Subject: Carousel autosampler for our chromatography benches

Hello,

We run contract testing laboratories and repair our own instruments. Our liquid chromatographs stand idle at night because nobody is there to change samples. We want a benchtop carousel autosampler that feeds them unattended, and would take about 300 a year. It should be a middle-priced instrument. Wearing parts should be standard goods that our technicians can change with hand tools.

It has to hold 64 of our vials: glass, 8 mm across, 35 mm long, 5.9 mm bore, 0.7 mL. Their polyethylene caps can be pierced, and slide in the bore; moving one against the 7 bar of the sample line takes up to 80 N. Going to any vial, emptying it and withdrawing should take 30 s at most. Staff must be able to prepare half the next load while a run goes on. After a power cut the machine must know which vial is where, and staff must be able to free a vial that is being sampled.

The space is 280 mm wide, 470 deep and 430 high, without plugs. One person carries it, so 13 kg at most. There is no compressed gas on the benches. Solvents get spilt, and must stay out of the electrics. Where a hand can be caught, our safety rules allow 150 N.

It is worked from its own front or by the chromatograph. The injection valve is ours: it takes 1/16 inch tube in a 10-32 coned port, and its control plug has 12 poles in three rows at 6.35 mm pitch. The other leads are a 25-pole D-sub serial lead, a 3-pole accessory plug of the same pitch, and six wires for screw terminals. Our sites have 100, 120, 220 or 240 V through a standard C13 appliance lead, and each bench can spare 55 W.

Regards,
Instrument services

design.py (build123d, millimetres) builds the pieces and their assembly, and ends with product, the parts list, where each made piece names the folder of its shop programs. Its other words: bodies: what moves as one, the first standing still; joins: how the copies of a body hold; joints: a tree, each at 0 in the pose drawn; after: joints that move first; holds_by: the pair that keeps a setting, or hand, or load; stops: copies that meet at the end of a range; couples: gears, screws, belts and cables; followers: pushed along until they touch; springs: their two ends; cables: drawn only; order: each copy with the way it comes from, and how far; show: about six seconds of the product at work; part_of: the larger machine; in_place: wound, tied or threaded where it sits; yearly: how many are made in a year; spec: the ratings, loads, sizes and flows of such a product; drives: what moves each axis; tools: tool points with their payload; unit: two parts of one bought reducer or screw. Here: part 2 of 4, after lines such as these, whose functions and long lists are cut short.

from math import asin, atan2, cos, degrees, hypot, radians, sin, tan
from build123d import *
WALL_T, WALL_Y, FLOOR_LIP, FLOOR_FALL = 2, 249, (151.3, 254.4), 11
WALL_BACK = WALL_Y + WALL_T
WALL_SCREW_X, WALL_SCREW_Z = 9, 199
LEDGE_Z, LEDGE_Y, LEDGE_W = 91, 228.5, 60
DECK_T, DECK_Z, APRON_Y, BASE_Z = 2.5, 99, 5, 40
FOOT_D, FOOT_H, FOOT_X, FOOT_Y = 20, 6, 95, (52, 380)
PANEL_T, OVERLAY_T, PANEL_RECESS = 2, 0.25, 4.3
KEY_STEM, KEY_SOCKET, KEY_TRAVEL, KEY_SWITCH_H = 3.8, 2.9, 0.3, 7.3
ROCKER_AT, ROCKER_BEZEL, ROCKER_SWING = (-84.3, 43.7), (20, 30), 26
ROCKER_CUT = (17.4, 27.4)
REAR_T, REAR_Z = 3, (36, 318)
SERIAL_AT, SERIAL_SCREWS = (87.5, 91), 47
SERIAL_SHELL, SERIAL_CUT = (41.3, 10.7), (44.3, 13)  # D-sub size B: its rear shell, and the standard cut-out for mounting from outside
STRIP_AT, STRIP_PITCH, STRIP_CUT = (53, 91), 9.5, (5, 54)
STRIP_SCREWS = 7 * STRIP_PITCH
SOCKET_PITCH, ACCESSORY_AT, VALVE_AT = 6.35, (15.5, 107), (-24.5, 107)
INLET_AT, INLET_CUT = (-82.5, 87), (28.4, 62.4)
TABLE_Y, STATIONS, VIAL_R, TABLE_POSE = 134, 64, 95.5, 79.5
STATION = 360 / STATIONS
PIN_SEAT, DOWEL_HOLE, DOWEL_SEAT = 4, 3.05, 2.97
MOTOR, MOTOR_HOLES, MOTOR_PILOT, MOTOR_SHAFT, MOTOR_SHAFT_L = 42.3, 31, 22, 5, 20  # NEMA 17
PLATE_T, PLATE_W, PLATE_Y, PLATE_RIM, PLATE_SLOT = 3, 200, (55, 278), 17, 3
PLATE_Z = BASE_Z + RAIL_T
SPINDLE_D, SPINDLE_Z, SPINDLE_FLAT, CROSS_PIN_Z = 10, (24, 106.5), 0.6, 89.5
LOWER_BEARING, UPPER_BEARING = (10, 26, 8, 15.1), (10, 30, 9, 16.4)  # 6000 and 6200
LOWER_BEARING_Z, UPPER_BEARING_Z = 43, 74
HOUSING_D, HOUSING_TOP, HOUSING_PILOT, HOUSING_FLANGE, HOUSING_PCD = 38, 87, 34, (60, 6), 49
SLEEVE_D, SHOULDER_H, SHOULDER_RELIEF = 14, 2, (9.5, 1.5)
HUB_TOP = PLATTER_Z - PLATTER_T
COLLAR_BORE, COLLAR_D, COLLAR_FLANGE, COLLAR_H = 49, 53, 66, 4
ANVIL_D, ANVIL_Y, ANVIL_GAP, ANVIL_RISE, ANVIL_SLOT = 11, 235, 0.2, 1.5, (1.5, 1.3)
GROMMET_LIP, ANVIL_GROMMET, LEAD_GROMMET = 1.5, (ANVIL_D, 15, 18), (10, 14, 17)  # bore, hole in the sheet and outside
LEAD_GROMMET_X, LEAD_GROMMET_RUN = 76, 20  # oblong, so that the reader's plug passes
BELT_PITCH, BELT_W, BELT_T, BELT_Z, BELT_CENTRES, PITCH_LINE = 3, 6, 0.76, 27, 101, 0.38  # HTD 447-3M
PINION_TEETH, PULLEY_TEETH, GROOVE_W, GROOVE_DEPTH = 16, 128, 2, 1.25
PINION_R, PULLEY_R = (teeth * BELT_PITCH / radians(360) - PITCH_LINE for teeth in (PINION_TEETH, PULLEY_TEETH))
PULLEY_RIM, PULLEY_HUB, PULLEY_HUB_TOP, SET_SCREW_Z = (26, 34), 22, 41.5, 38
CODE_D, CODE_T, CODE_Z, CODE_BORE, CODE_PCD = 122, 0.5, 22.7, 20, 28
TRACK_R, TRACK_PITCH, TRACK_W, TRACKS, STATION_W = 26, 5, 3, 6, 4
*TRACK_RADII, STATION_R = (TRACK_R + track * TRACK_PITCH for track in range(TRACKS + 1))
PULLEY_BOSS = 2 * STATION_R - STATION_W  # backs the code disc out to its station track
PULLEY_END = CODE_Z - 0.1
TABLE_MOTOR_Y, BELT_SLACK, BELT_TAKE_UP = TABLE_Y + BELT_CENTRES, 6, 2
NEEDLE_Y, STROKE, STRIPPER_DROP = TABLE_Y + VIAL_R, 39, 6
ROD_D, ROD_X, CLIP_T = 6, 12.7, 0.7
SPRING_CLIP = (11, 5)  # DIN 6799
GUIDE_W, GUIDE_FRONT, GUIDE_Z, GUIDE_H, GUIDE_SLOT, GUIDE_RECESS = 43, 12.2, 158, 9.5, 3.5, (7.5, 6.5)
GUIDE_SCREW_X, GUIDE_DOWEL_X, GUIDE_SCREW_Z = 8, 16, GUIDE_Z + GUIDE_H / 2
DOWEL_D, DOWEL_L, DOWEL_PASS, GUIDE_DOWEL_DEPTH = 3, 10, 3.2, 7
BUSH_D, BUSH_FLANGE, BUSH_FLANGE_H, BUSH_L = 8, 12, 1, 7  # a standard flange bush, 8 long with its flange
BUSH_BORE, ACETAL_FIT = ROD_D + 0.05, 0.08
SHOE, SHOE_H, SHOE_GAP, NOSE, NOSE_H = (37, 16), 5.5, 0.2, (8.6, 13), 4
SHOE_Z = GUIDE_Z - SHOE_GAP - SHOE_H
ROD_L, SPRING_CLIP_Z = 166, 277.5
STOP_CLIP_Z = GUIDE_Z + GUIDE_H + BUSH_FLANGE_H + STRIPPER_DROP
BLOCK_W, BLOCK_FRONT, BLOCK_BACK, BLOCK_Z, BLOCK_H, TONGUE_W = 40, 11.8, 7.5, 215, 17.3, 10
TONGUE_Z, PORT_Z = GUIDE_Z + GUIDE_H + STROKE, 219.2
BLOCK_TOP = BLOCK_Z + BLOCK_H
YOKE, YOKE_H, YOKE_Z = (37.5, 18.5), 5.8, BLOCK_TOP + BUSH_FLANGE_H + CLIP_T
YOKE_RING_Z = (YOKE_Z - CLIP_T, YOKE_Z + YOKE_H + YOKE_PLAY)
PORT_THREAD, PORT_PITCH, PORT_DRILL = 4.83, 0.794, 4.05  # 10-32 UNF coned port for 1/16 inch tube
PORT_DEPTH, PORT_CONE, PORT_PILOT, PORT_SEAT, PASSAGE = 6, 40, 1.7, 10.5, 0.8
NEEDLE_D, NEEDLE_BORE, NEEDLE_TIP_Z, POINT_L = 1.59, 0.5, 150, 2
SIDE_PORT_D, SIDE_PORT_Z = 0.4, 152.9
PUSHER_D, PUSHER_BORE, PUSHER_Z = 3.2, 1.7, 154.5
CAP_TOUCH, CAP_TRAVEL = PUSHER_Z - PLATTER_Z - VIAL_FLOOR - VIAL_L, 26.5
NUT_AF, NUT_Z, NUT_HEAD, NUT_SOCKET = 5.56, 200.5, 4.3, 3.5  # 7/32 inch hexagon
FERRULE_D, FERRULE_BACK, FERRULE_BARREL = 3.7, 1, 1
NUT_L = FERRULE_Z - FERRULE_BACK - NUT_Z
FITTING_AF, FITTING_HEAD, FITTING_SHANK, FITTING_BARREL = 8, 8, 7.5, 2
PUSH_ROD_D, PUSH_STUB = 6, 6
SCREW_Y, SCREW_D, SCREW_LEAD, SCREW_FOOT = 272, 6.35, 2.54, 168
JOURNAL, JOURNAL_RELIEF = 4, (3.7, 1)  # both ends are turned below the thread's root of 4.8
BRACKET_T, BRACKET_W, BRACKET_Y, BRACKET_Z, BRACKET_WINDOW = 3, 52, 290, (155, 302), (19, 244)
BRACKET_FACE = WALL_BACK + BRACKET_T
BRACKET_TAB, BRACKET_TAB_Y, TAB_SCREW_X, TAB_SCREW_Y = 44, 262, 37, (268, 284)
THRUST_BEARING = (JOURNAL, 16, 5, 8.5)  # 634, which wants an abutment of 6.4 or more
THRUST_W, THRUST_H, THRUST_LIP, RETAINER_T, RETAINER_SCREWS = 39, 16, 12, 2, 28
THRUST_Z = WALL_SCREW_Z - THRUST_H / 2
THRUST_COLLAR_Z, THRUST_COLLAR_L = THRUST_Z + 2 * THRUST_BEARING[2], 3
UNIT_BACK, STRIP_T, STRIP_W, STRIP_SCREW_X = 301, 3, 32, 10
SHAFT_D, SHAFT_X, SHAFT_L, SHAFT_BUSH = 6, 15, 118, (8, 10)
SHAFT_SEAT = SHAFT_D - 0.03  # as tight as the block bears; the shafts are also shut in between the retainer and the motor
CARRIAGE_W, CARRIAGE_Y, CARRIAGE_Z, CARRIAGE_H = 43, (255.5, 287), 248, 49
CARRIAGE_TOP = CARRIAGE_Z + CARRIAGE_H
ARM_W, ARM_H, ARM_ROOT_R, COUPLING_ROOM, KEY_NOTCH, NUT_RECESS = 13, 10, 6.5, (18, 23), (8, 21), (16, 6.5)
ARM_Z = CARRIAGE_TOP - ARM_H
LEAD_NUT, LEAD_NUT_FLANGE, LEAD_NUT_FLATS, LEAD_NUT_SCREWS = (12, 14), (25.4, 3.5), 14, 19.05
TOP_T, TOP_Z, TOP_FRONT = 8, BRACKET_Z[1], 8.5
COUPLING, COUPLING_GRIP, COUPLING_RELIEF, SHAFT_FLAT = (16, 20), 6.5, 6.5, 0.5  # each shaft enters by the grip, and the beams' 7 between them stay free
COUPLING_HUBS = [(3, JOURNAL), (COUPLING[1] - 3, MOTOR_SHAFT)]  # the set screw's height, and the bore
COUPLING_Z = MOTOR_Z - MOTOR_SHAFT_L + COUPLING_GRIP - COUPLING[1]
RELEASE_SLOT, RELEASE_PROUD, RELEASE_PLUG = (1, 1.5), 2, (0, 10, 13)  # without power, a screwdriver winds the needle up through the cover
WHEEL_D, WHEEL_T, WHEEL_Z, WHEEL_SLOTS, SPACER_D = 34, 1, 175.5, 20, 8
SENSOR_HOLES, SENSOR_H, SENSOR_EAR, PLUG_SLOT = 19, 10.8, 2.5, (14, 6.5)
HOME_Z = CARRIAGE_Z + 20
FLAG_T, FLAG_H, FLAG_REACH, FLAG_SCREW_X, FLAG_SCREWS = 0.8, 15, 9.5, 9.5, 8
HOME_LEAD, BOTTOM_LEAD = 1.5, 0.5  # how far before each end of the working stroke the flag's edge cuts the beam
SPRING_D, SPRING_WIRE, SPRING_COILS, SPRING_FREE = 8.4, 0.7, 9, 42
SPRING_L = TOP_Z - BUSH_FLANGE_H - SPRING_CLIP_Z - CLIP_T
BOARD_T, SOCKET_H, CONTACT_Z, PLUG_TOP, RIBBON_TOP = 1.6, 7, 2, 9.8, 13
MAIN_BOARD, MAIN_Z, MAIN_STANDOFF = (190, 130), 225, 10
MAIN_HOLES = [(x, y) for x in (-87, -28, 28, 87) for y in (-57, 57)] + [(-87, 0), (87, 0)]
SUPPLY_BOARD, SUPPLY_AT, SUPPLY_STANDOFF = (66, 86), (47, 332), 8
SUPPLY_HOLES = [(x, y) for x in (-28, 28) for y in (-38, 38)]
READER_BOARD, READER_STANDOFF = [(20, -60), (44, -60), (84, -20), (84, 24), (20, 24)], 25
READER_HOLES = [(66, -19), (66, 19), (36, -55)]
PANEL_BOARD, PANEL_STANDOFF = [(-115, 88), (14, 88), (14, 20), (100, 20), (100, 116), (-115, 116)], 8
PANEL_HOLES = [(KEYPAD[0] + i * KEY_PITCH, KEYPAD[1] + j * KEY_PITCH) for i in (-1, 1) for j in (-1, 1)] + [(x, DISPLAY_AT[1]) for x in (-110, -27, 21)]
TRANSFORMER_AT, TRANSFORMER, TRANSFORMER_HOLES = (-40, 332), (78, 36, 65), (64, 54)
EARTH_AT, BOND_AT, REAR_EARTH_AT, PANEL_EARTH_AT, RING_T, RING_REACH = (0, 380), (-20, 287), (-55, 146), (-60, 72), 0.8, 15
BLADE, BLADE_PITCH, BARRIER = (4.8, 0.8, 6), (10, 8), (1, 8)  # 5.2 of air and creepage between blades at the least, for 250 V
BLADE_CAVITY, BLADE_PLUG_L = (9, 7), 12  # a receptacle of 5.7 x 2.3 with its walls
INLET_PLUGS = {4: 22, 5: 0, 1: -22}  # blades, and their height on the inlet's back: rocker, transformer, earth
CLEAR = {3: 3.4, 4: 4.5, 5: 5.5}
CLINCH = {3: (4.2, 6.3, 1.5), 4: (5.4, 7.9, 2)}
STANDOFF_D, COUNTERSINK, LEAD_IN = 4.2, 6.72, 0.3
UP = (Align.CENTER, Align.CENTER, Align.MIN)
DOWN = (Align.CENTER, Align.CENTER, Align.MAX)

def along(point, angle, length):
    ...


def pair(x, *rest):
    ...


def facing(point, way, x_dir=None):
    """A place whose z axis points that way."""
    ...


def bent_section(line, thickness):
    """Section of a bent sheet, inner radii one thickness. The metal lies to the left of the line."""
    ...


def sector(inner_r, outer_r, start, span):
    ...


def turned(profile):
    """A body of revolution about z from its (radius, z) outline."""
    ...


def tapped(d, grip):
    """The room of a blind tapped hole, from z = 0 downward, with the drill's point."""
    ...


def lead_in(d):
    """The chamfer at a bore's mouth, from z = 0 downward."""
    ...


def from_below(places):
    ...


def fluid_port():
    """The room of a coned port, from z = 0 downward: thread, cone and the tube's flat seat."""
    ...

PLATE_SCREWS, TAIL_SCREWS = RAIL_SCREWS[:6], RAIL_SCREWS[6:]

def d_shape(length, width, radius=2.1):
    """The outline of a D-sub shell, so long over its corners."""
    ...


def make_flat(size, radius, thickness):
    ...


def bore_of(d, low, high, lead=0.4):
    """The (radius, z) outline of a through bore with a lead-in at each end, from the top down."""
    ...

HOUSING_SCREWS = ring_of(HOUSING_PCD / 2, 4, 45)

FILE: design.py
def make_tube(outside, bore, length):
    with BuildPart() as tube:
        with BuildSketch():
            Circle(outside / 2)
            Circle(bore / 2, mode=Mode.SUBTRACT)
        extrude(amount=length)
    return tube.part


SLEEVE_BORE, SLEEVE_L = SPINDLE_D + 0.2, UPPER_BEARING_Z - LOWER_BEARING_Z - LOWER_BEARING[2]


def make_bearing_sleeve():
    return make_tube(SLEEVE_D, SLEEVE_BORE, SLEEVE_L)


END_CAP_D, END_CAP_T = 16, 3.5


def make_end_cap():
    """Draws pulley, bearings and sleeve up against the spindle's shoulder."""
    return make_tube(END_CAP_D, CLEAR[5], END_CAP_T)


def belt_grooves(radius, teeth):
    """The round-bottomed grooves of a pulley for a belt of 3 mm pitch."""
    with BuildSketch() as grooves:
        with PolarLocations(radius - GROOVE_DEPTH + GROOVE_W, teeth):
            SlotOverall(2 * GROOVE_W, GROOVE_W)
    return grooves.sketch


CODE_SCREWS, CODE_DOWEL = [along((0, 0), a, CODE_PCD / 2) for a in (0, 120, 240)], along((0, 0), 180, CODE_PCD / 2)
CODE_SEAT, CODE_PLAY = CODE_Z + CODE_T, 0.08
PULLEY_PROFILE = [((CODE_BORE - CODE_PLAY) / 2, PULLEY_END), ((CODE_BORE - CODE_PLAY) / 2, CODE_SEAT), (PULLEY_BOSS / 2, CODE_SEAT), (PULLEY_BOSS / 2, PULLEY_RIM[0]), (PULLEY_R, PULLEY_RIM[0]),
                  (PULLEY_R, PULLEY_RIM[1]), (PULLEY_HUB / 2, PULLEY_RIM[1]), (PULLEY_HUB / 2, PULLEY_HUB_TOP), (SLEEVE_D / 2, PULLEY_HUB_TOP), (SLEEVE_D / 2, LOWER_BEARING_Z)]


def make_table_pulley():
    """Its turned underside keeps the code disc flat: each ring of the disc lies on a land, and a dark groove runs behind each track."""
    with BuildPart() as pulley:
        add(turned(PULLEY_PROFILE + bore_of(SPINDLE_D, PULLEY_END, LOWER_BEARING_Z)))
        with BuildSketch(Plane.XY.offset(CODE_SEAT)):
            for radius in reversed(TRACK_RADII):
                Circle(radius + TRACK_W / 2)
                Circle(radius - TRACK_W / 2, mode=Mode.SUBTRACT)
        extrude(amount=PULLEY_RIM[0] - CODE_SEAT, mode=Mode.SUBTRACT)
        with BuildSketch(Plane.XY.offset(PULLEY_RIM[0])):
            add(belt_grooves(PULLEY_R, PULLEY_TEETH))
        extrude(amount=PULLEY_RIM[1] - PULLEY_RIM[0], mode=Mode.SUBTRACT)
        with Locations(*[(*p, CODE_SEAT) for p in CODE_SCREWS]):
            Cylinder(1.5, PULLEY_RIM[1] - CODE_SEAT, align=UP, mode=Mode.SUBTRACT)
        with Locations((*CODE_DOWEL, CODE_SEAT)):
            Cylinder(DOWEL_SEAT / 2, PULLEY_RIM[1] - CODE_SEAT, align=UP, mode=Mode.SUBTRACT)
        with Locations(facing((0, 0, SET_SCREW_Z), (1, 0, 0))):
            Cylinder(2, PULLEY_HUB / 2 + 1, align=UP, mode=Mode.SUBTRACT)
    return pulley.part


CODE_SLOTS = [(TRACK_R, 180, 180)] + [(TRACK_RADII[track], 360 / 2 ** track * (2 * k + 0.5), 360 / 2 ** track) for track in range(1, TRACKS) for k in range(2 ** (track - 1))]


def make_code_disc():
    """Six tracks of Gray code, and outside them a track of half-pitch slots: one edge of each lies on a station.
    A dowel clocks it, three screws hold it, and it is bonded to all the pulley's lands while it is pressed flat."""
    with BuildPart() as disc:
        with BuildSketch():
            Circle(CODE_D / 2)
            Circle(CODE_BORE / 2, mode=Mode.SUBTRACT)
            with Locations(*CODE_SCREWS):
                Circle(CLEAR[3] / 2, mode=Mode.SUBTRACT)
            with Locations(CODE_DOWEL):
                Circle(DOWEL_PASS / 2, mode=Mode.SUBTRACT)
            with PolarLocations(STATION_R, STATIONS, STATION / 2):
                Rectangle(STATION_W, STATION_R * radians(STATION / 2), align=(Align.CENTER, Align.MIN), mode=Mode.SUBTRACT)
            add([sector(r - TRACK_W / 2, r + TRACK_W / 2, start, span) for r, start, span in CODE_SLOTS], mode=Mode.SUBTRACT)
        extrude(amount=CODE_T)
    return disc.part


COLLAR_PROFILE = [(COLLAR_D / 2 - 0.4, -DECK_T), (COLLAR_D / 2, 0.4 - DECK_T), (COLLAR_D / 2, 0), (COLLAR_FLANGE / 2, 0), (COLLAR_FLANGE / 2, 1.5), (COLLAR_D / 2, 1.5), (COLLAR_D / 2, COLLAR_H)]


def make_deck_collar():
    return turned(COLLAR_PROFILE + [(COLLAR_BORE / 2, COLLAR_H), (COLLAR_BORE / 2, -DECK_T)])


ANVIL_Z = LEDGE_Z + ANVIL_RISE
ANVIL_H = HUB_TOP - ANVIL_GAP - ANVIL_Z


def make_anvil():
    """Takes the needle's thrust from the platter. It is screwed up its M4 stud until it touches, backed off by the gap, and locked by a set screw that jams on the stud's end."""
    with BuildPart() as anvil:
        add(make_tube(ANVIL_D, 4, ANVIL_H))
        chamfer(anvil.edges().group_by(Axis.Z)[-1].sort_by(SortBy.RADIUS)[-1], 0.5)
        with Locations((0, 0, ANVIL_H)):
            Box(ANVIL_D + 1, *ANVIL_SLOT, align=DOWN, mode=Mode.SUBTRACT)
    return anvil.part


MOTOR_SCREWS = [(i * MOTOR_HOLES / 2, j * MOTOR_HOLES / 2) for i in (-1, 1) for j in (-1, 1)]
READER_POSTS = [(x, TABLE_Y + y) for x, y in READER_HOLES]


def make_drive_plate():
    """It slides on the rails to set the circle of vials under the needle, and is clamped from below the plinth.
    The motor slides in to take the belt and out to tension it, and stands cornerwise, so that its screws lie clear of the belt."""
    rim, travel, corner = PLATE_Z + PLATE_RIM, BELT_SLACK + BELT_TAKE_UP, hypot(*MOTOR_SCREWS[0])
    with BuildPart() as plate:
        with BuildSketch(Plane.YZ):
            add(bent_section([(PLATE_Y[0], rim), (PLATE_Y[0], PLATE_Z), (PLATE_Y[1], PLATE_Z), (PLATE_Y[1], rim)], PLATE_T))
        extrude(amount=PLATE_W / 2, both=True)
        with BuildSketch(Plane.XY.offset(PLATE_Z)):
            with Locations(*PLATE_SCREWS):
                Circle(CLINCH[4][0] / 2)
            with Locations(*READER_POSTS):
                Circle(STANDOFF_D / 2)
            with Locations((0, TABLE_Y)):
                Circle(HOUSING_PILOT / 2 + 0.1)
                with Locations(*HOUSING_SCREWS):
                    Circle(CLINCH[4][0] / 2)
                with Locations((LEAD_GROMMET_X, 0)):
                    SlotCenterToCenter(LEAD_GROMMET_RUN, LEAD_GROMMET[1], rotation=90)
            with Locations((0, TABLE_MOTOR_Y + (BELT_TAKE_UP - BELT_SLACK) / 2)):
                SlotCenterToCenter(travel, MOTOR_PILOT + 0.4, rotation=90)
                SlotCenterToCenter(travel + 2 * corner, CLEAR[3], rotation=90)
                with Locations(*pair(corner, 0)):
                    SlotCenterToCenter(travel, CLEAR[3], rotation=90)
        extrude(amount=PLATE_T, mode=Mode.SUBTRACT)
    return plate.part


# Needle head. Its blocks have their origin on the needle's axis.

RODS = pair(ROD_X, 0)
GUIDE_GRIP = 7


def needle_slot(length):
    """The slot through which the needle's sleeve runs; it is open to the front."""
    with BuildSketch() as slot:
        with Locations((0, -length / 2)):
            SlotCenterToCenter(length, GUIDE_SLOT, rotation=90)
    return slot.sketch


def make_guide_block():
    with BuildPart() as block:
        with BuildSketch():
            with Locations((0, -GUIDE_FRONT)):
                Rectangle(GUIDE_W, GUIDE_FRONT + WALL_Y - NEEDLE_Y, align=(Align.CENTER, Align.MIN))
            add(needle_slot(GUIDE_FRONT), mode=Mode.SUBTRACT)
            with Locations(*RODS):
                Circle(BUSH_D / 2, mode=Mode.SUBTRACT)
        extrude(amount=GUIDE_H)
        with Locations((0, 0, GUIDE_H)):
            Cylinder(GUIDE_RECESS[0] / 2, GUIDE_RECESS[1], align=DOWN, mode=Mode.SUBTRACT)
            with Locations(*RODS):
                add(lead_in(BUSH_D), mode=Mode.SUBTRACT)
        with Locations(*[facing(p, (0, 1, 0)) for p in pair(GUIDE_SCREW_X, WALL_Y - NEEDLE_Y, GUIDE_H / 2)]):
            add(tapped(4, GUIDE_GRIP), mode=Mode.SUBTRACT)
        with Locations(*[facing(p, (0, 1, 0)) for p in pair(GUIDE_DOWEL_X, WALL_Y - NEEDLE_Y, GUIDE_H / 2)]):
            Cylinder(DOWEL_HOLE / 2, GUIDE_DOWEL_DEPTH, align=DOWN, mode=Mode.SUBTRACT)
            add(lead_in(DOWEL_HOLE), mode=Mode.SUBTRACT)
    return block.part


ROD_HOLE = ROD_D + 0.05


def make_stripper_foot():
    """Lands on the vial's rim and holds it down while the needle withdraws."""
    with BuildPart() as foot:
        Box(*SHOE, SHOE_H, align=UP)
        Box(*NOSE, NOSE_H, align=DOWN)
        with BuildSketch():
            add(needle_slot(SHOE[1]))
            with Locations(*RODS):
                Circle(ROD_HOLE / 2)
        extrude(amount=SHOE_H, both=True, mode=Mode.SUBTRACT)
        with Locations(*pair(ROD_X, 0, SHOE_H)):
            add(lead_in(ROD_HOLE), mode=Mode.SUBTRACT)
        for side in (-1, 1):
            with Locations(*[facing((side * ROD_X, 0, SHOE_H / 2), way) for way in ((0, -1, 0), (side, 0, 0))]):
                Cylinder(1.5, SHOE[1], align=UP, mode=Mode.SUBTRACT)
    return foot.part


YOKE_HOLE = PUSH_ROD_D + 1


def make_yoke():
    """Ties the rods, and lies on the lower of two rings on each. The needle block lifts the lower rings at the end of the return."""
    with BuildPart() as yoke:
        with BuildSketch():
            Rectangle(*YOKE)
            Circle(YOKE_HOLE / 2, mode=Mode.SUBTRACT)
            with Locations(*RODS):
                Circle(ROD_HOLE / 2, mode=Mode.SUBTRACT)
        extrude(amount=YOKE_H)
        with Locations(*pair(ROD_X, 0, YOKE_H)):
            add(lead_in(ROD_HOLE), mode=Mode.SUBTRACT)
    return yoke.part


def make_needle_block():
    """The needle's port below and the tube's port in front, joined by a drilled passage."""
    with BuildPart() as block:
        with BuildSketch(Plane.XZ.offset(BLOCK_FRONT)) as face:
            with Locations((0, BLOCK_Z)):
                Rectangle(BLOCK_W, BLOCK_H, align=(Align.CENTER, Align.MIN))
                Rectangle(TONGUE_W, BLOCK_Z - TONGUE_Z, align=(Align.CENTER, Align.MAX))
            chamfer(face.vertices().group_by(Axis.Y)[-1], 0.4)
        extrude(amount=-BLOCK_FRONT - BLOCK_BACK)
        with Locations(*pair(ROD_X, 0, BLOCK_Z)):
            Cylinder(BUSH_D / 2, BLOCK_H, align=UP, mode=Mode.SUBTRACT)
        with Locations((0, 0, BLOCK_TOP)):
            add(tapped(4, PUSH_STUB), mode=Mode.SUBTRACT)
            with Locations(*RODS):
                add(lead_in(BUSH_D), mode=Mode.SUBTRACT)
        with Locations(*[facing((*p, BLOCK_Z), (0, 0, -1)) for p in RODS]):
            add(lead_in(BUSH_D), mode=Mode.SUBTRACT)
        for mouth, way, reach in (((0, 0, TONGUE_Z), (0, 0, -1), PORT_Z - TONGUE_Z), ((0, -BLOCK_FRONT, PORT_Z), (0, -1, 0), BLOCK_FRONT)):
            with Locations(facing(mouth, way)):
                add(fluid_port(), mode=Mode.SUBTRACT)
                Cylinder(PASSAGE / 2, reach + 0.6, align=DOWN, mode=Mode.SUBTRACT)
    return block.part


def make_rod_bush():
    """A standard flange bush; the rings and springs load it toward its flange."""
    return turned([(BUSH_BORE / 2, -BUSH_L), (BUSH_D / 2, -BUSH_L), (BUSH_D / 2, 0), (BUSH_FLANGE / 2, 0), (BUSH_FLANGE / 2, BUSH_FLANGE_H), (BUSH_BORE / 2, BUSH_FLANGE_H)])


ROD_GROOVES = [(z - SHOE_Z, SPRING_CLIP[1]) for z in (STOP_CLIP_Z, *YOKE_RING_Z, SPRING_CLIP_Z)]
GROOVE_FOR_CLIP = CLIP_T + 0.05


def make_guide_rod():
    with BuildPart() as rod:
        Cylinder(ROD_D / 2, ROD_L, align=UP)
        chamfer(rod.edges().filter_by(GeomType.CIRCLE), 0.5)
        for z, root in ROD_GROOVES:
            with Locations((0, 0, z)):
                add(make_tube(ROD_D + 1, root, GROOVE_FOR_CLIP), mode=Mode.SUBTRACT)
    return rod.part


PUSH_ROD_L, PUSH_GRIP, STUB_RELIEF, TOMMY = ARM_Z - BLOCK_TOP, 6, (2.9, 1.5), (2, 32)


def make_push_rod():
    r, neck = PUSH_ROD_D / 2, STUB_RELIEF[0] / 2
    with BuildPart() as rod:
        add(turned([(0, -PUSH_STUB), (1.5, -PUSH_STUB), (2, 0.5 - PUSH_STUB), (2, -STUB_RELIEF[1]), (neck, -STUB_RELIEF[1]), (neck, 0), (r, 0), (r, PUSH_ROD_L), (0, PUSH_ROD_L)]))
        with Locations((0, 0, PUSH_ROD_L)):
            add(tapped(4, PUSH_GRIP), mode=Mode.SUBTRACT)
        with Locations((0, 0, TOMMY[1])):
            Cylinder(TOMMY[0] / 2, PUSH_ROD_D + 2, rotation=(0, 90, 0), mode=Mode.SUBTRACT)
    return rod.part


NUT_RELIEF, NUT_BORE, NUT_SEAT = (3.7, 1.4), 1.65, PUSHER_D + 0.1


def make_guide_nut():
    """Carries the pusher sleeve, and presses the needle's ferrules into their cone."""
    r, neck = PORT_THREAD / 2, NUT_RELIEF[0] / 2
    with BuildPart() as nut:
        with BuildSketch():
            RegularPolygon(NUT_AF / 2, 6, major_radius=False)
        extrude(amount=NUT_HEAD)
        add(turned([(0, NUT_HEAD), (neck, NUT_HEAD), (neck, NUT_HEAD + NUT_RELIEF[1]), (r, NUT_HEAD + NUT_RELIEF[1]), (r, NUT_L - 0.5), (r - 0.5, NUT_L), (0, NUT_L)]))
        Cylinder(NUT_SEAT / 2, NUT_SOCKET, align=UP, mode=Mode.SUBTRACT)
        Cylinder(NUT_BORE / 2, NUT_L, align=UP, mode=Mode.SUBTRACT)
    return nut.part


PUSHER_L, NEEDLE_L = NUT_Z + NUT_SOCKET - PUSHER_Z, TONGUE_Z + PORT_SEAT - NEEDLE_TIP_Z


def make_pusher_sleeve():
    """Its end drives the vial's cap down as a piston."""
    return make_tube(PUSHER_D, PUSHER_BORE, PUSHER_L)


def make_needle():
    """A side-port needle of 1/16 inch tube, its point swaged shut."""
    with BuildPart() as needle:
        add(turned([(0, 0), (0.08, 0), (NEEDLE_D / 2, POINT_L - 0.4), (NEEDLE_D / 2, NEEDLE_L), (NEEDLE_BORE / 2, NEEDLE_L), (NEEDLE_BORE / 2, POINT_L), (0, POINT_L)]))
        with Locations(facing((0, 0, SIDE_PORT_Z - NEEDLE_TIP_Z), (1, 0, 0))):
            Cylinder(SIDE_PORT_D / 2, NEEDLE_D, align=UP, mode=Mode.SUBTRACT)
    return needle.part


# Needle drive. Its blocks have their origin on the lead screw's axis.

SHAFTS, REACH = pair(SHAFT_X, 0), SCREW_Y - NEEDLE_Y
TAB_SCREWS = [p for y in TAB_SCREW_Y for p in pair(TAB_SCREW_X, y - SCREW_Y)]
RETAINER_HOLES, LEAD_NUT_HOLES = ([(0, k * span / 2) for k in (-1, 1)] for span in (RETAINER_SCREWS, LEAD_NUT_SCREWS))
STALL_Z = WHEEL_Z + WHEEL_T / 2
SENSOR_Z = (HOME_Z + FLAG_H / 2 - HOME_LEAD, HOME_Z - CAP_TOUCH - CAP_TRAVEL - FLAG_H / 2 + BOTTOM_LEAD)


def make_needle_bracket():
    """A channel behind the tower wall; the carriage's arm runs in its window. Its two dowels pass through the wall and locate the guide block."""
    half, (low, high) = BRACKET_W / 2, BRACKET_Z
    front, back, knee = WALL_BACK - SCREW_Y, BRACKET_Y - SCREW_Y, high - 4 * BRACKET_T
    with BuildPart() as bracket:
        with BuildSketch(Plane.XY.offset(low)):
            add(bent_section([(-half, back), (-half, front), (half, front), (half, back)], BRACKET_T))
        extrude(amount=high - 3 * BRACKET_T - low)
        with BuildSketch(Plane.XZ.offset(-back)) as tabs:
            add(bent_section([(half, knee), (half, high - BRACKET_T), (BRACKET_TAB, high - BRACKET_T)], BRACKET_T))
            mirror(tabs.sketch_local, Plane.YZ)
        extrude(amount=BRACKET_Y - BRACKET_TAB_Y)
        with BuildSketch(Plane.XZ.offset(-front)):
            with Locations((0, BRACKET_WINDOW[1])):
                RectangleRounded(BRACKET_WINDOW[0], high, 3, align=(Align.CENTER, Align.MIN))
            with Locations(*pair(WALL_SCREW_X, WALL_SCREW_Z), *pair(GUIDE_SCREW_X, GUIDE_SCREW_Z)):
                Circle(CLEAR[4] / 2)
            with Locations(*pair(GUIDE_DOWEL_X, GUIDE_SCREW_Z)):
                Circle(DOWEL_SEAT / 2)
        extrude(amount=-BRACKET_T, mode=Mode.SUBTRACT)
        with Locations(*[(*p, high) for p in TAB_SCREWS]):
            Cylinder(1.5, BRACKET_T, align=DOWN, mode=Mode.SUBTRACT)
        with BuildSketch(Plane.YZ.offset(half)):
            with Locations((0, STALL_Z)):
                SlotOverall(*PLUG_SLOT)
                with GridLocations(0, SENSOR_HOLES, 1, 2):
                    Circle(1.5)
        extrude(amount=-BRACKET_T, mode=Mode.SUBTRACT)
        with BuildSketch(Plane.YZ.offset(-half)):  # a driver reaches the stall switch's screws through these
            with Locations((0, STALL_Z)):
                with GridLocations(0, SENSOR_HOLES, 1, 2):
                    Circle(4)
        extrude(amount=BRACKET_T, mode=Mode.SUBTRACT)
    return bracket.part


WALL_GRIP, STRIP_GRIP, RETAINER_GRIP, NUT_GRIP, FLAG_GRIP = 7, 5, 6, 6.5, 5.2


def make_thrust_block():
    front, back = BRACKET_FACE - SCREW_Y, UNIT_BACK - SCREW_Y
    with BuildPart() as block:
        with BuildSketch():
            with Locations((0, front)):
                Rectangle(THRUST_W, back - front, align=(Align.CENTER, Align.MIN))
            Circle(THRUST_LIP / 2, mode=Mode.SUBTRACT)
            with Locations(*SHAFTS):
                Circle(SHAFT_SEAT / 2, mode=Mode.SUBTRACT)
        extrude(amount=THRUST_H)
        Cylinder(THRUST_BEARING[1] / 2, 2 * THRUST_BEARING[2], align=UP, mode=Mode.SUBTRACT)
        with Locations(*from_below([(0, 0)])):
            add(lead_in(THRUST_BEARING[1]), mode=Mode.SUBTRACT)
        with Locations(*pair(SHAFT_X, 0, THRUST_H)):
            add(lead_in(SHAFT_SEAT), mode=Mode.SUBTRACT)
        with Locations(*[facing(p, (0, -1, 0)) for p in pair(WALL_SCREW_X, front, THRUST_H / 2)]):
            add(tapped(4, WALL_GRIP), mode=Mode.SUBTRACT)
        with Locations(*[facing(p, (0, 1, 0)) for p in pair(STRIP_SCREW_X, back, THRUST_H / 2)]):
            add(tapped(3, STRIP_GRIP), mode=Mode.SUBTRACT)
        with Locations(*from_below(RETAINER_HOLES)):
            add(tapped(3, RETAINER_GRIP), mode=Mode.SUBTRACT)
    return block.part


def make_bearing_retainer():
    with BuildPart() as retainer:
        with BuildSketch():
            RectangleRounded(THRUST_W - 3, RETAINER_SCREWS + 7.5, 4)
            Circle(THRUST_LIP / 2, mode=Mode.SUBTRACT)
            with Locations(*RETAINER_HOLES):
                Circle(CLEAR[3] / 2, mode=Mode.SUBTRACT)
        extrude(amount=RETAINER_T)
    return retainer.part


def carriage_outline():
    front, back = (y - SCREW_Y for y in CARRIAGE_Y)
    with BuildSketch() as outline:
        with Locations((0, front)):
            Rectangle(CARRIAGE_W, back - front, align=(Align.CENTER, Align.MIN))
        with Locations((0, -REACH / 2)):
            SlotCenterToCenter(REACH, ARM_W, rotation=90)
        fillet([outline.vertices().sort_by_distance(p)[0] for p in pair(ARM_W / 2, front)], ARM_ROOT_R)
    return outline.sketch


FLAG_HOLES = [HOME_Z + k * FLAG_SCREWS / 2 for k in (-1, 1)]


def make_carriage():
    """It reaches down beside the nut and up round the coupling, to set its bushes far apart."""
    front, back = (y - SCREW_Y for y in CARRIAGE_Y)
    with BuildPart() as carriage:
        with BuildSketch():
            add(carriage_outline())
            Circle(LEAD_NUT[0] / 2 + 0.25, mode=Mode.SUBTRACT)
            with Locations(*SHAFTS):
                Circle(SHAFT_BUSH[0] / 2, mode=Mode.SUBTRACT)
            with Locations((0, -REACH)):
                Circle(CLEAR[4] / 2, mode=Mode.SUBTRACT)
        extrude(amount=CARRIAGE_H)
        with Locations((0, front, 0)):
            Box(CARRIAGE_W, REACH, CARRIAGE_H - ARM_H, align=(Align.CENTER, Align.MAX, Align.MIN), mode=Mode.SUBTRACT)
        with Locations((0, 0, CARRIAGE_H)):
            Cylinder(COUPLING_ROOM[0] / 2, COUPLING_ROOM[1], align=DOWN, mode=Mode.SUBTRACT)
        with Locations(*from_below(SHAFTS), *[Pos(*p, CARRIAGE_H) for p in SHAFTS]):
            add(lead_in(SHAFT_BUSH[0]), mode=Mode.SUBTRACT)
        Box(NUT_RECESS[0], 2 * (back - front), NUT_RECESS[1], align=UP, mode=Mode.SUBTRACT)
        with Locations(*[facing((*p, NUT_RECESS[1]), (0, 0, -1)) for p in LEAD_NUT_HOLES]):
            add(tapped(3, NUT_GRIP), mode=Mode.SUBTRACT)
        with Locations(*[facing((FLAG_SCREW_X, back, z - CARRIAGE_Z), (0, 1, 0)) for z in FLAG_HOLES]):
            add(tapped(3, FLAG_GRIP), mode=Mode.SUBTRACT)
        with Locations((0, 0, CARRIAGE_H)):  # for the key of the coupling's set screws
            Box(KEY_NOTCH[0], back, KEY_NOTCH[1], align=(Align.CENTER, Align.MIN, Align.MAX), mode=Mode.SUBTRACT)
    return carriage.part


KEY_ACCESS, MOTOR_RECESS = 8, (6.5, 4)

def motor_plate_outline():
    shoulder, front, back = -MOTOR / 2 - 1, -REACH - TOP_FRONT, UNIT_BACK - SCREW_Y
    with BuildSketch() as outline:
        with Locations((0, back)):
            RectangleRounded(2 * BRACKET_TAB, back - shoulder, 4, align=(Align.CENTER, Align.MAX))
            RectangleRounded(GUIDE_W, back - front, 4, align=(Align.CENTER, Align.MAX))
        fillet([outline.vertices().sort_by_distance(p)[0] for p in pair(GUIDE_W / 2, shoulder)], 7)
    return outline.sketch


def make_motor_plate():
    """Carries the motor, the upper ends of the shafts and the upper bushes of the rods."""
    with BuildPart() as plate:
        with BuildSketch():
            add(motor_plate_outline())
            for places, d in (([(0, 0)], MOTOR_PILOT + 0.05), (SHAFTS, SHAFT_D + 0.02), (pair(ROD_X, -REACH), BUSH_D), ([(0, -REACH)], KEY_ACCESS), (MOTOR_SCREWS, CLEAR[3]), (TAB_SCREWS, CLEAR[3])):
                with Locations(*places):
                    Circle(d / 2, mode=Mode.SUBTRACT)
        extrude(amount=TOP_T)
        for places, d in ((from_below(SHAFTS), SHAFT_D), (from_below(pair(ROD_X, -REACH)), BUSH_D), ([Pos(0, 0, TOP_T)], MOTOR_PILOT)):
            with Locations(*places):
                add(lead_in(d), mode=Mode.SUBTRACT)
        with Locations(*MOTOR_SCREWS):
            Cylinder(MOTOR_RECESS[0] / 2, MOTOR_RECESS[1], align=UP, mode=Mode.SUBTRACT)
        with Locations(*[facing(p, (0, 1, 0)) for p in pair(STRIP_SCREW_X, UNIT_BACK - SCREW_Y, TOP_T / 2)]):
            add(tapped(3, STRIP_GRIP), mode=Mode.SUBTRACT)
    return plate.part


STRIP_SCREW_Z = (WALL_SCREW_Z, TOP_Z + TOP_T / 2)
SENSOR_TAPS = [p for z in SENSOR_Z for p in pair(SENSOR_HOLES / 2, z)]


def make_sensor_strip():
    """Slots at its ends set the height of both switches; those behind the switches pass their plugs."""
    with BuildPart() as strip:
        with BuildSketch(Plane.XZ):
            with Locations((0, sum(STRIP_SCREW_Z) / 2)):
                RectangleRounded(STRIP_W, STRIP_SCREW_Z[1] - STRIP_SCREW_Z[0] + 12, 2)
            with Locations(*[p for z in STRIP_SCREW_Z for p in pair(STRIP_SCREW_X, z)]):
                SlotCenterToCenter(2, CLEAR[3], rotation=90, mode=Mode.SUBTRACT)
            with Locations(*[(0, z) for z in SENSOR_Z]):
                SlotOverall(*PLUG_SLOT, rotation=90, mode=Mode.SUBTRACT)
            with Locations(*SENSOR_TAPS):
                Circle(1.5, mode=Mode.SUBTRACT)
        extrude(amount=-STRIP_T)
    return strip.part


def make_flag():
    with BuildPart() as flag:
        with BuildSketch():
            add(bent_section([(-FLAG_T / 2, FLAG_REACH), (-FLAG_T / 2, 0), (FLAG_SCREW_X + 4.5, 0)], FLAG_T))
        extrude(amount=FLAG_H / 2, both=True)
        with BuildSketch(Plane.XZ):
            with Locations(*[(FLAG_SCREW_X, z - HOME_Z) for z in FLAG_HOLES]):
                Circle(CLEAR[3] / 2)
        extrude(amount=-FLAG_T, mode=Mode.SUBTRACT)
    return flag.part


def flatted(d, flat):
    """A round with one flat, toward +x."""
    with BuildSketch() as section:
        Circle(d / 2)
        with Locations((d / 2 - flat, 0)):
            Rectangle(d, d, align=(Align.MIN, Align.CENTER), mode=Mode.SUBTRACT)
    return section.sketch


def make_stall_wheel():
    with BuildPart() as wheel:
        with BuildSketch():
            Circle(WHEEL_D / 2)
            add(flatted(JOURNAL + 0.2, SHAFT_FLAT), mode=Mode.SUBTRACT)
            with PolarLocations(WHEEL_D / 2 - 2.7, WHEEL_SLOTS):
                Rectangle(3, 2, mode=Mode.SUBTRACT)
        extrude(amount=WHEEL_T)
    return wheel.part


SPACER_BORE, SPACER_L = JOURNAL + 0.1, THRUST_Z - WHEEL_Z - WHEEL_T


def make_wheel_spacer():
    return make_tube(SPACER_D, SPACER_BORE, SPACER_L)


def make_thrust_collar():
    """The inner rings' shoulder. Its bore is left sharp, to bear on the screw's core as well as on the thread's end: 12 mm2 under the lock nut's 625 N, at 0.5 N m."""
    return make_tube(SPACER_D, SPACER_BORE, THRUST_COLLAR_L)


STOP_D, STOP_BORE, STOP_L = 10, SHAFT_D - ACETAL_FIT, TOP_Z - CARRIAGE_TOP


def make_stop_sleeve():
    """The carriage's upper hard stop: pushed onto its shaft, it bears on the motor plate."""
    return turned([(STOP_D / 2, 0), (STOP_D / 2, STOP_L), *bore_of(STOP_BORE, 0, STOP_L)])


def make_stripper_spring():
    return make_tube(SPRING_D, SPRING_D - 2 * SPRING_WIRE, SPRING_L)


# Boards

def corners(size):
    return [(i * size[0] / 2, j * size[1] / 2) for i, j in ((-1, -1), (1, -1), (1, 1), (-1, 1))]


BOARD_R, BOARD_HOLE = 2, 3.2


def make_board(outline, holes):
    with BuildPart() as board:
        with BuildSketch() as face:
            Polygon(*outline, align=None)
            fillet(face.vertices(), BOARD_R)
            with Locations(*holes):
                Circle(BOARD_HOLE / 2, mode=Mode.SUBTRACT)
        extrude(amount=BOARD_T)
    return board.part


def make_main_board():
    return make_board(corners(MAIN_BOARD), MAIN_HOLES)


def make_supply_board():
    return make_board(corners(SUPPLY_BOARD), SUPPLY_HOLES)


def make_reader_board():
    return make_board(READER_BOARD, READER_HOLES)


def make_panel_board():
    return make_board(PANEL_BOARD, PANEL_HOLES)


# Standard parts

def threaded_shank(d, length):
    return [(0, -length), (0.38 * d, -length), (d / 2, 0.12 * d - length)]


def make_pan_screw(d, length):
    across, high = {3: (5.6, 2.4), 4: (8, 3.1)}[d]
    with BuildPart() as screw:
        add(turned(threaded_shank(d, length) + [(d / 2, 0), (across / 2, 0), (across / 2, high), (0, high)]))
        fillet(screw.edges().group_by(Axis.Z)[-1], 0.55 * high)
        with Locations((0, 0, high)):
            for turn in (0, 90):
                Box(0.55 * across, 0.14 * across, 0.6 * high, rotation=(0, 0, turn), align=DOWN, mode=Mode.SUBTRACT)
    return screw.part


def with_socket(body, top, across_flats, depth):
    with BuildPart() as screw:
        add(body)
        with BuildSketch(Plane.XY.offset(top)):
            RegularPolygon(across_flats / 2, 6, major_radius=False)
        extrude(amount=-depth, mode=Mode.SUBTRACT)
    return screw.part


def make_cap_screw(d, length):
    r, key = {3: (2.75, 2.5), 4: (3.5, 3), 5: (4.25, 4)}[d]
    return with_socket(turned(threaded_shank(d, length) + [(d / 2, 0), (r, 0), (r, 0.9 * d), (0.9 * r, d), (0, d)]), d, key, 0.55 * d)


def make_countersunk_screw(length):
    return with_socket(turned(threaded_shank(3, length) + [(1.5, 1.5 - COUNTERSINK / 2), (COUNTERSINK / 2, 0), (0, 0)]), 0, 2, 1.3)


def make_set_screw(d, length):
    return with_socket(turned(threaded_shank(d, length) + [(d / 2, 0), (0, 0)]), 0, d / 2, 0.39 * length)


JACK_L = 8


def make_jack_screw():
    with BuildPart() as screw:
        with BuildSketch():
            RegularPolygon(2.4, 6, major_radius=False)
            Circle(1.2, mode=Mode.SUBTRACT)
        extrude(amount=4.8)
        Cylinder(2.3, 0.8, align=UP)
        Cylinder(1.5, JACK_L, align=DOWN)
    return screw.part


def make_clinch_nut(d):
    shank, body, high = CLINCH[d]
    return turned([(d / 2, -0.9), (shank / 2, -0.9), (shank / 2, 0), (body / 2, 0), (body / 2, high), (d / 2, high)])


def make_standoff(length):
    return make_tube(STANDOFF_D, 3, length)


def make_insert(d, outside, length):
    return turned([(d / 2, -length), (outside / 2, -length), (outside / 2, 0), (d / 2, 0)])


def make_stud(d, length):
    return turned([(0, 0), (d / 2, 0), (d / 2, length - 0.12 * d), (0.38 * d, length), (0, length)])


def make_nut(d, across_flats, high, collar=0):
    with BuildPart() as nut:
        with BuildSketch():
            RegularPolygon(across_flats / 2, 6, major_radius=False)
        extrude(amount=high)
        if collar:
            Cylinder(across_flats / 2 - 0.3, high + collar, align=UP)
        Cylinder(d / 2, high + collar, align=UP, mode=Mode.SUBTRACT)
    return nut.part


def make_dowel(d, length):
    with BuildPart() as dowel:
        Cylinder(d / 2, length, align=UP)
        chamfer(dowel.edges().filter_by(GeomType.CIRCLE), 0.3)
    return dowel.part


def make_open_ring(outside, bore, thickness, gap):
    """An E-clip or circlip, open toward +x."""
    with BuildPart() as clip:
        with BuildSketch():
            Circle(outside / 2)
            Circle(bore / 2, mode=Mode.SUBTRACT)
            Rectangle(outside, gap, align=(Align.MIN, Align.CENTER), mode=Mode.SUBTRACT)
        extrude(amount=thickness)
    return clip.part


def make_inner_ring(bearing):
    bore, _, width, race = bearing
    return make_tube(race, bore, width)


def make_outer_ring(bearing):
    _, outside, width, race = bearing
    r = outside / 2
    return turned([(race / 2 + 0.2, 0), (r - 0.3, 0), (r, 0.3), (r, width - 0.3), (r - 0.3, width), (race / 2 + 0.2, width)])


def make_rubber_foot():
    return turned([(4, 0), (FOOT_D / 2 - 1.5, 0), (FOOT_D / 2, FOOT_H), (CLEAR[3] / 2, FOOT_H), (CLEAR[3] / 2, 3.5), (4, 3.5)])


# Bought units

def make_motor(length, rear_shaft=False):
    """Face on z = 0, body below; the leads leave toward +y."""
    with BuildPart() as motor:
        with BuildSketch() as frame:
            Rectangle(MOTOR, MOTOR)
            chamfer(frame.vertices(), 4)
        extrude(amount=-length)
        Cylinder(MOTOR_PILOT / 2, 2, align=UP)
        with Locations((0, MOTOR / 2, 5 - length)):
            Box(10, 4, 6)
        with Locations((0, 0, -5)):
            Cylinder(11, length - 10, align=DOWN, mode=Mode.SUBTRACT)
        with Locations((0, 0, 2)):
            Cylinder(MOTOR_SHAFT / 2 + 0.03, length + 2 * rear_shaft, align=DOWN, mode=Mode.SUBTRACT)
        with Locations(*MOTOR_SCREWS):
            Cylinder(1.5, 6, align=DOWN, mode=Mode.SUBTRACT)
    return motor.part


def make_rotor(length, rear_shaft=False):
    end = -length - RELEASE_PROUD if rear_shaft else 2.1 - length
    with BuildPart() as rotor:
        with Locations((0, 0, end)):
            Cylinder(MOTOR_SHAFT / 2, 3 - end, align=UP)
            if rear_shaft:
                Box(MOTOR_SHAFT + 1, *RELEASE_SLOT, align=UP, mode=Mode.SUBTRACT)
        with Locations((0, 0, -5.1)):
            Cylinder(10.85, length - 10.2, align=DOWN)
        with BuildSketch(Plane.XY.offset(3)):
            add(flatted(MOTOR_SHAFT, SHAFT_FLAT))
        extrude(amount=MOTOR_SHAFT_L - 3)
    return rotor.part


def make_pinion():
    low, high = BELT_Z - 0.7, BELT_Z + BELT_W + 0.7
    with BuildPart() as pinion:
        with BuildSketch(Plane.XY.offset(low)):
            Circle(PINION_R)
            add(belt_grooves(PINION_R, PINION_TEETH), mode=Mode.SUBTRACT)
        extrude(amount=high - low)
        with Locations((0, 0, low - 1), (0, 0, high)):
            Cylinder(PINION_R + 2, 1, align=UP)
        with Locations((0, 0, high)):
            Cylinder(7, PULLEY_HUB_TOP - high, align=UP)
        Cylinder(MOTOR_SHAFT / 2, PLATE_Z, align=UP, mode=Mode.SUBTRACT)
        with Locations(facing((0, 0, SET_SCREW_Z), (1, 0, 0))):
            Cylinder(1.5, 8, align=UP, mode=Mode.SUBTRACT)
    return pinion.part


def make_belt():
    """The belt's back with its cords; its teeth run in the pulleys' grooves and aren't drawn."""
    spread = degrees(asin((PULLEY_R - PINION_R) / BELT_CENTRES))
    with BuildPart() as belt:
        with BuildSketch():
            for grow, mode in ((BELT_T, Mode.ADD), (0, Mode.SUBTRACT)):
                with BuildLine():
                    large = CenterArc((0, 0), PULLEY_R + grow, 180 - spread, 180 + 2 * spread)
                    small = CenterArc((0, BELT_CENTRES), PINION_R + grow, spread, 180 - 2 * spread)
                    Line(large @ 1, small @ 0)
                    Line(small @ 1, large @ 0)
                make_face(mode=mode)
        extrude(amount=BELT_W)
    return belt.part


def make_lead_screw():
    low, seat, high = SCREW_FOOT, THRUST_COLLAR_Z + THRUST_COLLAR_L, COUPLING_Z + COUPLING_GRIP
    with BuildPart() as screw:
        add(turned([(0, low), (JOURNAL / 2, low), (JOURNAL / 2, seat), (SCREW_D / 2, seat), (SCREW_D / 2, COUPLING_Z), (JOURNAL / 2, COUPLING_Z), (JOURNAL / 2, high), (0, high)]))
        with Locations((0, 0, seat - JOURNAL_RELIEF[1])):
            add(make_tube(SCREW_D, *JOURNAL_RELIEF), mode=Mode.SUBTRACT)
        with Locations(*[(JOURNAL / 2 - SHAFT_FLAT, 0, z) for z in (low, COUPLING_Z + 1)]):
            Box(2, JOURNAL, 10, align=(Align.MIN, Align.CENTER, Align.MIN), mode=Mode.SUBTRACT)
    return screw.part


def make_lead_nut():
    with BuildPart() as nut:
        with BuildSketch():
            Circle(LEAD_NUT_FLANGE[0] / 2)
            Rectangle(LEAD_NUT_FLATS, 2 * LEAD_NUT_FLANGE[0], mode=Mode.INTERSECT)
        extrude(amount=-LEAD_NUT_FLANGE[1])
        Cylinder(LEAD_NUT[0] / 2, LEAD_NUT[1], align=UP)
        with BuildSketch():
            Circle(SCREW_D / 2 + 0.03)
            with Locations(*LEAD_NUT_HOLES):
                Circle(CLEAR[3] / 2)
        extrude(amount=LEAD_NUT[1], both=True, mode=Mode.SUBTRACT)
    return nut.part


def make_coupling():
    """Relieved between its hubs, so that a shaft that enters further doesn't touch the beams. Their helical cut isn't drawn."""
    with BuildPart() as coupling:
        add(make_tube(COUPLING[0], JOURNAL, COUPLING[1]))
        with Locations((0, 0, COUPLING_GRIP)):
            Cylinder(MOTOR_SHAFT / 2, COUPLING[1], align=UP, mode=Mode.SUBTRACT)
            Cylinder(COUPLING_RELIEF / 2, COUPLING[1] - 2 * COUPLING_GRIP, align=UP, mode=Mode.SUBTRACT)
        with Locations(*[facing((0, 0, z), (1, 0, 0)) for z, _ in COUPLING_HUBS]):
            Cylinder(1.5, COUPLING[0], align=UP, mode=Mode.SUBTRACT)
    return coupling.part


def make_optical_switch():
    """Its base on z = 0, with the slot along y."""
    with BuildPart() as switch:
        with BuildSketch():
            SlotCenterToCenter(SENSOR_HOLES, 6.2)
            with Locations(*pair(SENSOR_HOLES / 2, 0)):
                Circle(1.6, mode=Mode.SUBTRACT)
        extrude(amount=SENSOR_EAR)
        Box(12.3, 6.2, SENSOR_H, align=UP)
        with Locations((0, 0, SENSOR_H)):
            Box(3.2, 6.2, 7.6, align=DOWN, mode=Mode.SUBTRACT)
    return switch.part


def make_fitting():
    """Finger-tight nut, 10-32; its head's back is on z = 0."""
    with BuildPart() as nut:
        with BuildSketch():
            RegularPolygon(FITTING_AF / 2, 6, major_radius=False)
        extrude(amount=FITTING_HEAD)
        add(turned([(0, 0), (3.8, 0), (5, 1), (5, FITTING_HEAD - 1.6), (3, FITTING_HEAD), (0, FITTING_HEAD)]), mode=Mode.INTERSECT)
        Cylinder(PORT_THREAD / 2, FITTING_HEAD + FITTING_SHANK, align=UP)
        Cylinder(0.85, FITTING_HEAD + FITTING_SHANK, align=UP, mode=Mode.SUBTRACT)
    return nut.part


def make_ferrule(barrel):
    nose = (FERRULE_D - 1.9) / 2 / tan(radians(PORT_CONE / 2))
    return turned([(NEEDLE_D / 2, 0), (FERRULE_D / 2, 0), (FERRULE_D / 2, barrel), (0.95, barrel + nose), (NEEDLE_D / 2, barrel + nose)])


def snap_body(cut, depth, sheet):
    """The part of a snap-in unit behind the panel's face, with a barbed arm at top and bottom."""
    width, half = cut[0] - 0.4, cut[1] / 2 - 0.2
    with BuildPart() as body:
        Box(width, 2 * half, depth, align=DOWN)
        with Locations((0, half, 0), (0, -half, 0)):
            Box(6, 4, 14, align=DOWN, mode=Mode.SUBTRACT)
        with BuildSketch(Plane.YZ) as arms:
            Polygon((half - 0.8, -14), (half, -14), (half, -sheet - 5), (half + 0.7, -sheet - 0.5), (half + 0.7, -sheet), (half, -sheet), (half, -1), (half - 0.8, -1), align=None)
            mirror(arms.sketch_local, Plane.YZ)
        extrude(amount=2.5, both=True)
    return body.part


def blade_places(count):
    """One blade, or two columns of them; with five, the sixth place is blank."""
    columns, rows = min(count, 2), (count + 1) // 2
    return [(BLADE_PITCH[0] * (i - (columns - 1) / 2), BLADE_PITCH[1] * (j - (rows - 1) / 2)) for i in range(columns) for j in range(rows)][:count]


def blade_plug_size(count):
    return [cavity - 2 * first for cavity, first in zip(BLADE_CAVITY, blade_places(count)[0])]


def blades(count, grip=0, play=0):
    """Push-on blades, from z = 0 downward. A barrier parts the columns; it stops short at one end, and so keys the plug."""
    length = blade_plug_size(count)[1]
    with BuildPart() as tabs:
        with Locations(*blade_places(count)):
            Box(BLADE[0], BLADE[1] - grip, BLADE[2], align=DOWN)
        if count > 1:
            with Locations((0, length / 2)):
                Box(BARRIER[0] + 2 * play, length - 1.5 + play, BARRIER[1] + play, align=(Align.CENTER, Align.MAX, Align.MAX))
    return tabs.part


def make_blade_plug(count):
    with BuildPart() as plug:
        Box(*blade_plug_size(count), BLADE_PLUG_L, align=DOWN)
        add(blades(count, grip=0.05, play=0.2), mode=Mode.SUBTRACT)
    return plug.part


ROCKER_R, ROCKER_W, ROCKER_BELLY, ROCKER_DEPTH, ROCKER_BLEND = 11.4, 14.6, 2.5, 20, 0.8


def make_rocker_housing():
    half = radians(ROCKER_SWING / 2)
    floor = ROCKER_BELLY * cos(half) + (ROCKER_R ** 2 - ROCKER_BELLY ** 2) ** 0.5 * sin(half)
    with BuildPart() as housing:
        add(snap_body(ROCKER_CUT, ROCKER_DEPTH, PANEL_T + OVERLAY_T))
        Box(*ROCKER_BEZEL, 2, align=UP)
        chamfer(housing.edges().group_by(Axis.Z)[-1], 0.6)
        with Locations((0, 0, -floor)):
            Box(ROCKER_W + 0.3, 2 * ROCKER_R + 0.2, 10, align=UP, mode=Mode.SUBTRACT)
        Cylinder(1.05, ROCKER_W + 1.6, rotation=(0, 90, 0), mode=Mode.SUBTRACT)
        with Locations((0, 0, -ROCKER_DEPTH)):
            add(blades(4))
    return housing.part


def make_rocker():
    with BuildPart() as rocker:
        with BuildSketch(Plane.YZ):
            Polygon((-12, -ROCKER_BELLY), (12, -ROCKER_BELLY), (12, 6.8), (0, 3.8), (-12, 6.8), align=None)
            with Locations((0, 0)):
                Circle(ROCKER_R, mode=Mode.INTERSECT)
            Polygon((0, 0), (ROCKER_R - 0.1, 0), (ROCKER_R - 0.6, 6.5), (0, 3.8), (0.6 - ROCKER_R, 6.5), (0.1 - ROCKER_R, 0), align=None)
        extrude(amount=ROCKER_W / 2, both=True)
        fillet([edge for side in (0, -1) for edge in rocker.edges().group_by(Axis.X)[side] if edge.center().Z > -ROCKER_BELLY + 0.1], ROCKER_BLEND)
        Cylinder(1, ROCKER_W + 1.4, rotation=(0, 90, 0))
    return rocker.part


PLUNGER_Z = 1.5


def make_key_switch():
    room = turned([(0, PLUNGER_Z - KEY_TRAVEL), (4.25, PLUNGER_Z - KEY_TRAVEL), (4.25, PLUNGER_Z + 1), (3.45, PLUNGER_Z + 1), (3.45, 3.5), (0, 3.5)])
    with BuildPart() as switch:
        Box(12, 12, 3.5, align=UP)
        add(room, mode=Mode.SUBTRACT)
    return switch.part


def make_key_plunger():
    with BuildPart() as plunger:
        add(turned([(0, PLUNGER_Z), (4.2, PLUNGER_Z), (4.2, PLUNGER_Z + 1), (3.4, PLUNGER_Z + 1), (3.4, 4.3), (0, 4.3)]))
        with Locations((0, 0, KEY_SWITCH_H)):
            Box(KEY_STEM, KEY_STEM, KEY_SWITCH_H - 4, align=DOWN)
    return plunger.part


INLET_DEPTH, FUSE_AT = 34, (0, -13, -6)


def make_inlet():
    with BuildPart() as inlet:
        add(snap_body(INLET_CUT, INLET_DEPTH, REAR_T))
        add(make_flat((32, 68), 2, 2.5))
        with BuildSketch(Plane.XY.offset(2.5)) as mouth:  # IEC 60320 C14
            with Locations((0, 17.5)):
                Rectangle(24, 16.5)
            chamfer(mouth.vertices().group_by(Axis.Y)[-1], 4.5)
        extrude(amount=-17, mode=Mode.SUBTRACT)
        with Locations((-7, 15.5, -14.5), (7, 15.5, -14.5), (0, 19.5, -14.5)):
            Box(2, 4, 12, align=UP)
        with Locations((0, FUSE_AT[1] + 2, 2.5)):
            Box(19, 35, 2.5 - FUSE_AT[2], align=DOWN, mode=Mode.SUBTRACT)
        with Locations((0, FUSE_AT[1] + 2, 1)):
            Box(21, 35, 0.7, align=UP, mode=Mode.SUBTRACT)
        with Locations((0, FUSE_AT[1] + 2, FUSE_AT[2])):
            with GridLocations(0, 26, 1, 2):
                Box(8, 5, 2, align=UP)
            Cylinder(3.15, 32, rotation=(90, 0, 0), mode=Mode.SUBTRACT)
        for count, height in INLET_PLUGS.items():
            with Locations((0, height, -INLET_DEPTH)):
                add(blades(count))
    return inlet.part


def make_fuse():
    with BuildPart() as fuse:
        Cylinder(2.9, 32, rotation=(90, 0, 0))
        with Locations((0, -13, 0), (0, 13, 0)):
            Cylinder(3.15, 6, rotation=(90, 0, 0))
    return fuse.part


def make_fuse_window():
    with BuildPart() as window:
        Box(19, 35, 1.5, align=DOWN)
        with Locations((0, 0, -1.5)):
            Box(21, 35, 0.7, align=UP)
        with Locations((0, -14, 0)):
            Box(12, 2, 1.5, align=UP)
    return window.part


def make_serial_socket():
    with BuildPart() as socket:
        with BuildSketch():
            RectangleRounded(12.5, 53, 1)
            with GridLocations(0, SERIAL_SCREWS, 1, 2):
                Circle(1.6, mode=Mode.SUBTRACT)
        extrude(amount=0.8)
        extrude(d_shape(*SERIAL_SHELL), amount=-4.8, dir=(0, 0, 1))
        Box(5, 36, 10, align=DOWN)
        extrude(d_shape(38.4, 7.9), amount=6.8, dir=(0, 0, 1))
        with BuildSketch(Plane.XY.offset(6.8)):
            for x, count in ((1.42, 13), (-1.42, 12)):
                with Locations((x, 0)):
                    with GridLocations(0, 2.77, 1, count):
                        Rectangle(1, 1)
        extrude(amount=-4, mode=Mode.SUBTRACT)
    return socket.part


def make_terminal_strip():
    with BuildPart() as strip:
        with BuildSketch():
            Rectangle(11, 8 * STRIP_PITCH)
            with GridLocations(0, STRIP_SCREWS, 1, 2):
                Circle(CLEAR[3] / 2, mode=Mode.SUBTRACT)
        extrude(amount=3.5)
        with GridLocations(0, STRIP_PITCH, 1, 7):
            Box(11, 1.5, 9, align=UP)
        with GridLocations(0, STRIP_PITCH, 1, 6):
            Cylinder(1.25, 3.5, align=UP, mode=Mode.SUBTRACT)
    return strip.part


def make_terminal():
    with BuildPart() as terminal:
        Box(9, 7.6, 1, align=UP)
        Cylinder(3.2, 3.4, align=UP)
        Cylinder(1.25, 13.5, align=DOWN)
        with Locations((0, 0, 3.4)):
            Box(7, 1, 1.2, align=DOWN, mode=Mode.SUBTRACT)
    return terminal.part


SOCKET_DEPTH = 18


def make_panel_socket(cut, columns, lugs):
    """Two lugs bear on the panel's face, and take the plug's latches."""
    with BuildPart() as socket:
        add(snap_body(cut, SOCKET_DEPTH, REAR_T))
        Box(*lugs, 3, align=UP)
        Box(cut[0] - 0.4, 3 * SOCKET_PITCH + 1.6, 4.5, align=UP)
        with Locations((0, 0, 4.5)):
            with GridLocations(SOCKET_PITCH, SOCKET_PITCH, columns, 3):
                Cylinder(2.3, 10, align=DOWN, mode=Mode.SUBTRACT)
                with Locations((0, 0, -3)):
                    Cylinder(1, 7, align=DOWN)
    return socket.part


def plug_section(poles, grip=0):
    """A board plug with its key: one row at 2.5 pitch, or sixteen poles in two rows for the ribbon."""
    length, width = (22.6, 6.2) if poles == 16 else (2.5 * poles + 0.8, 4.1)
    with BuildSketch() as section:
        Rectangle(length - grip, width - grip)
        Rectangle(2, width / 2 + 0.8, align=(Align.CENTER, Align.MAX))
    return section.sketch


def make_header(poles):
    with BuildPart() as header:
        Box(*((28, 8.8, 9) if poles == 16 else (2.5 * poles + 2.4, 5.7, SOCKET_H)), align=UP)
        with BuildSketch(Plane.XY.offset(CONTACT_Z)):
            add(plug_section(poles, grip=0.05))
        extrude(amount=RIBBON_TOP, mode=Mode.SUBTRACT)
    return header.part


def make_plug(poles):
    with BuildPart() as plug:
        with BuildSketch(Plane.XY.offset(CONTACT_Z)):
            add(plug_section(poles))
        extrude(amount=(RIBBON_TOP if poles == 16 else PLUG_TOP) - CONTACT_Z)
    return plug.part


TAG_Y, TAG_Z = 28, 58


def make_transformer():
    with BuildPart() as transformer:
        with BuildSketch():
            RectangleRounded(TRANSFORMER[0], 66, 3)
            with GridLocations(*TRANSFORMER_HOLES, 2, 2):
                Circle(CLEAR[4] / 2, mode=Mode.SUBTRACT)
        extrude(amount=1.5)
        Box(TRANSFORMER[0], TRANSFORMER[1], TRANSFORMER[2] + 1.5, align=UP)
        with BuildSketch(Plane.XY.offset(15)):
            RectangleRounded(50, 64, 10)
        extrude(amount=38)
        with Locations((0, -TAG_Y, TAG_Z), (0, TAG_Y, TAG_Z)):
            Box(34, 6, 6, align=DOWN)
    return transformer.part


def make_ring_terminal():
    with BuildPart() as terminal:
        with BuildSketch():
            Circle(4.2)
            Rectangle(9, 4, align=(Align.MAX, Align.CENTER))
            Circle(2.15, mode=Mode.SUBTRACT)
        extrude(amount=RING_T)
        with Locations((4 - RING_REACH, 0, 2)):
            Box(8, 4, 4)
    return terminal.part


def make_earth_nut():
    with BuildPart() as nut:
        add(make_nut(4, 7, 4))
        add(make_tube(8.5, 4, 0.8))
    return nut.part


def make_grommet(size, sheet):
    """Its groove runs from z = 0 down through the sheet."""
    (bore, groove, outside), top, bottom = (d / 2 for d in size), GROMMET_LIP, -sheet - GROMMET_LIP
    return turned([(bore, bottom), (outside - 1, bottom), (outside, -sheet), (groove, -sheet), (groove, 0), (outside, 0), (outside - 1, top), (bore, top)])
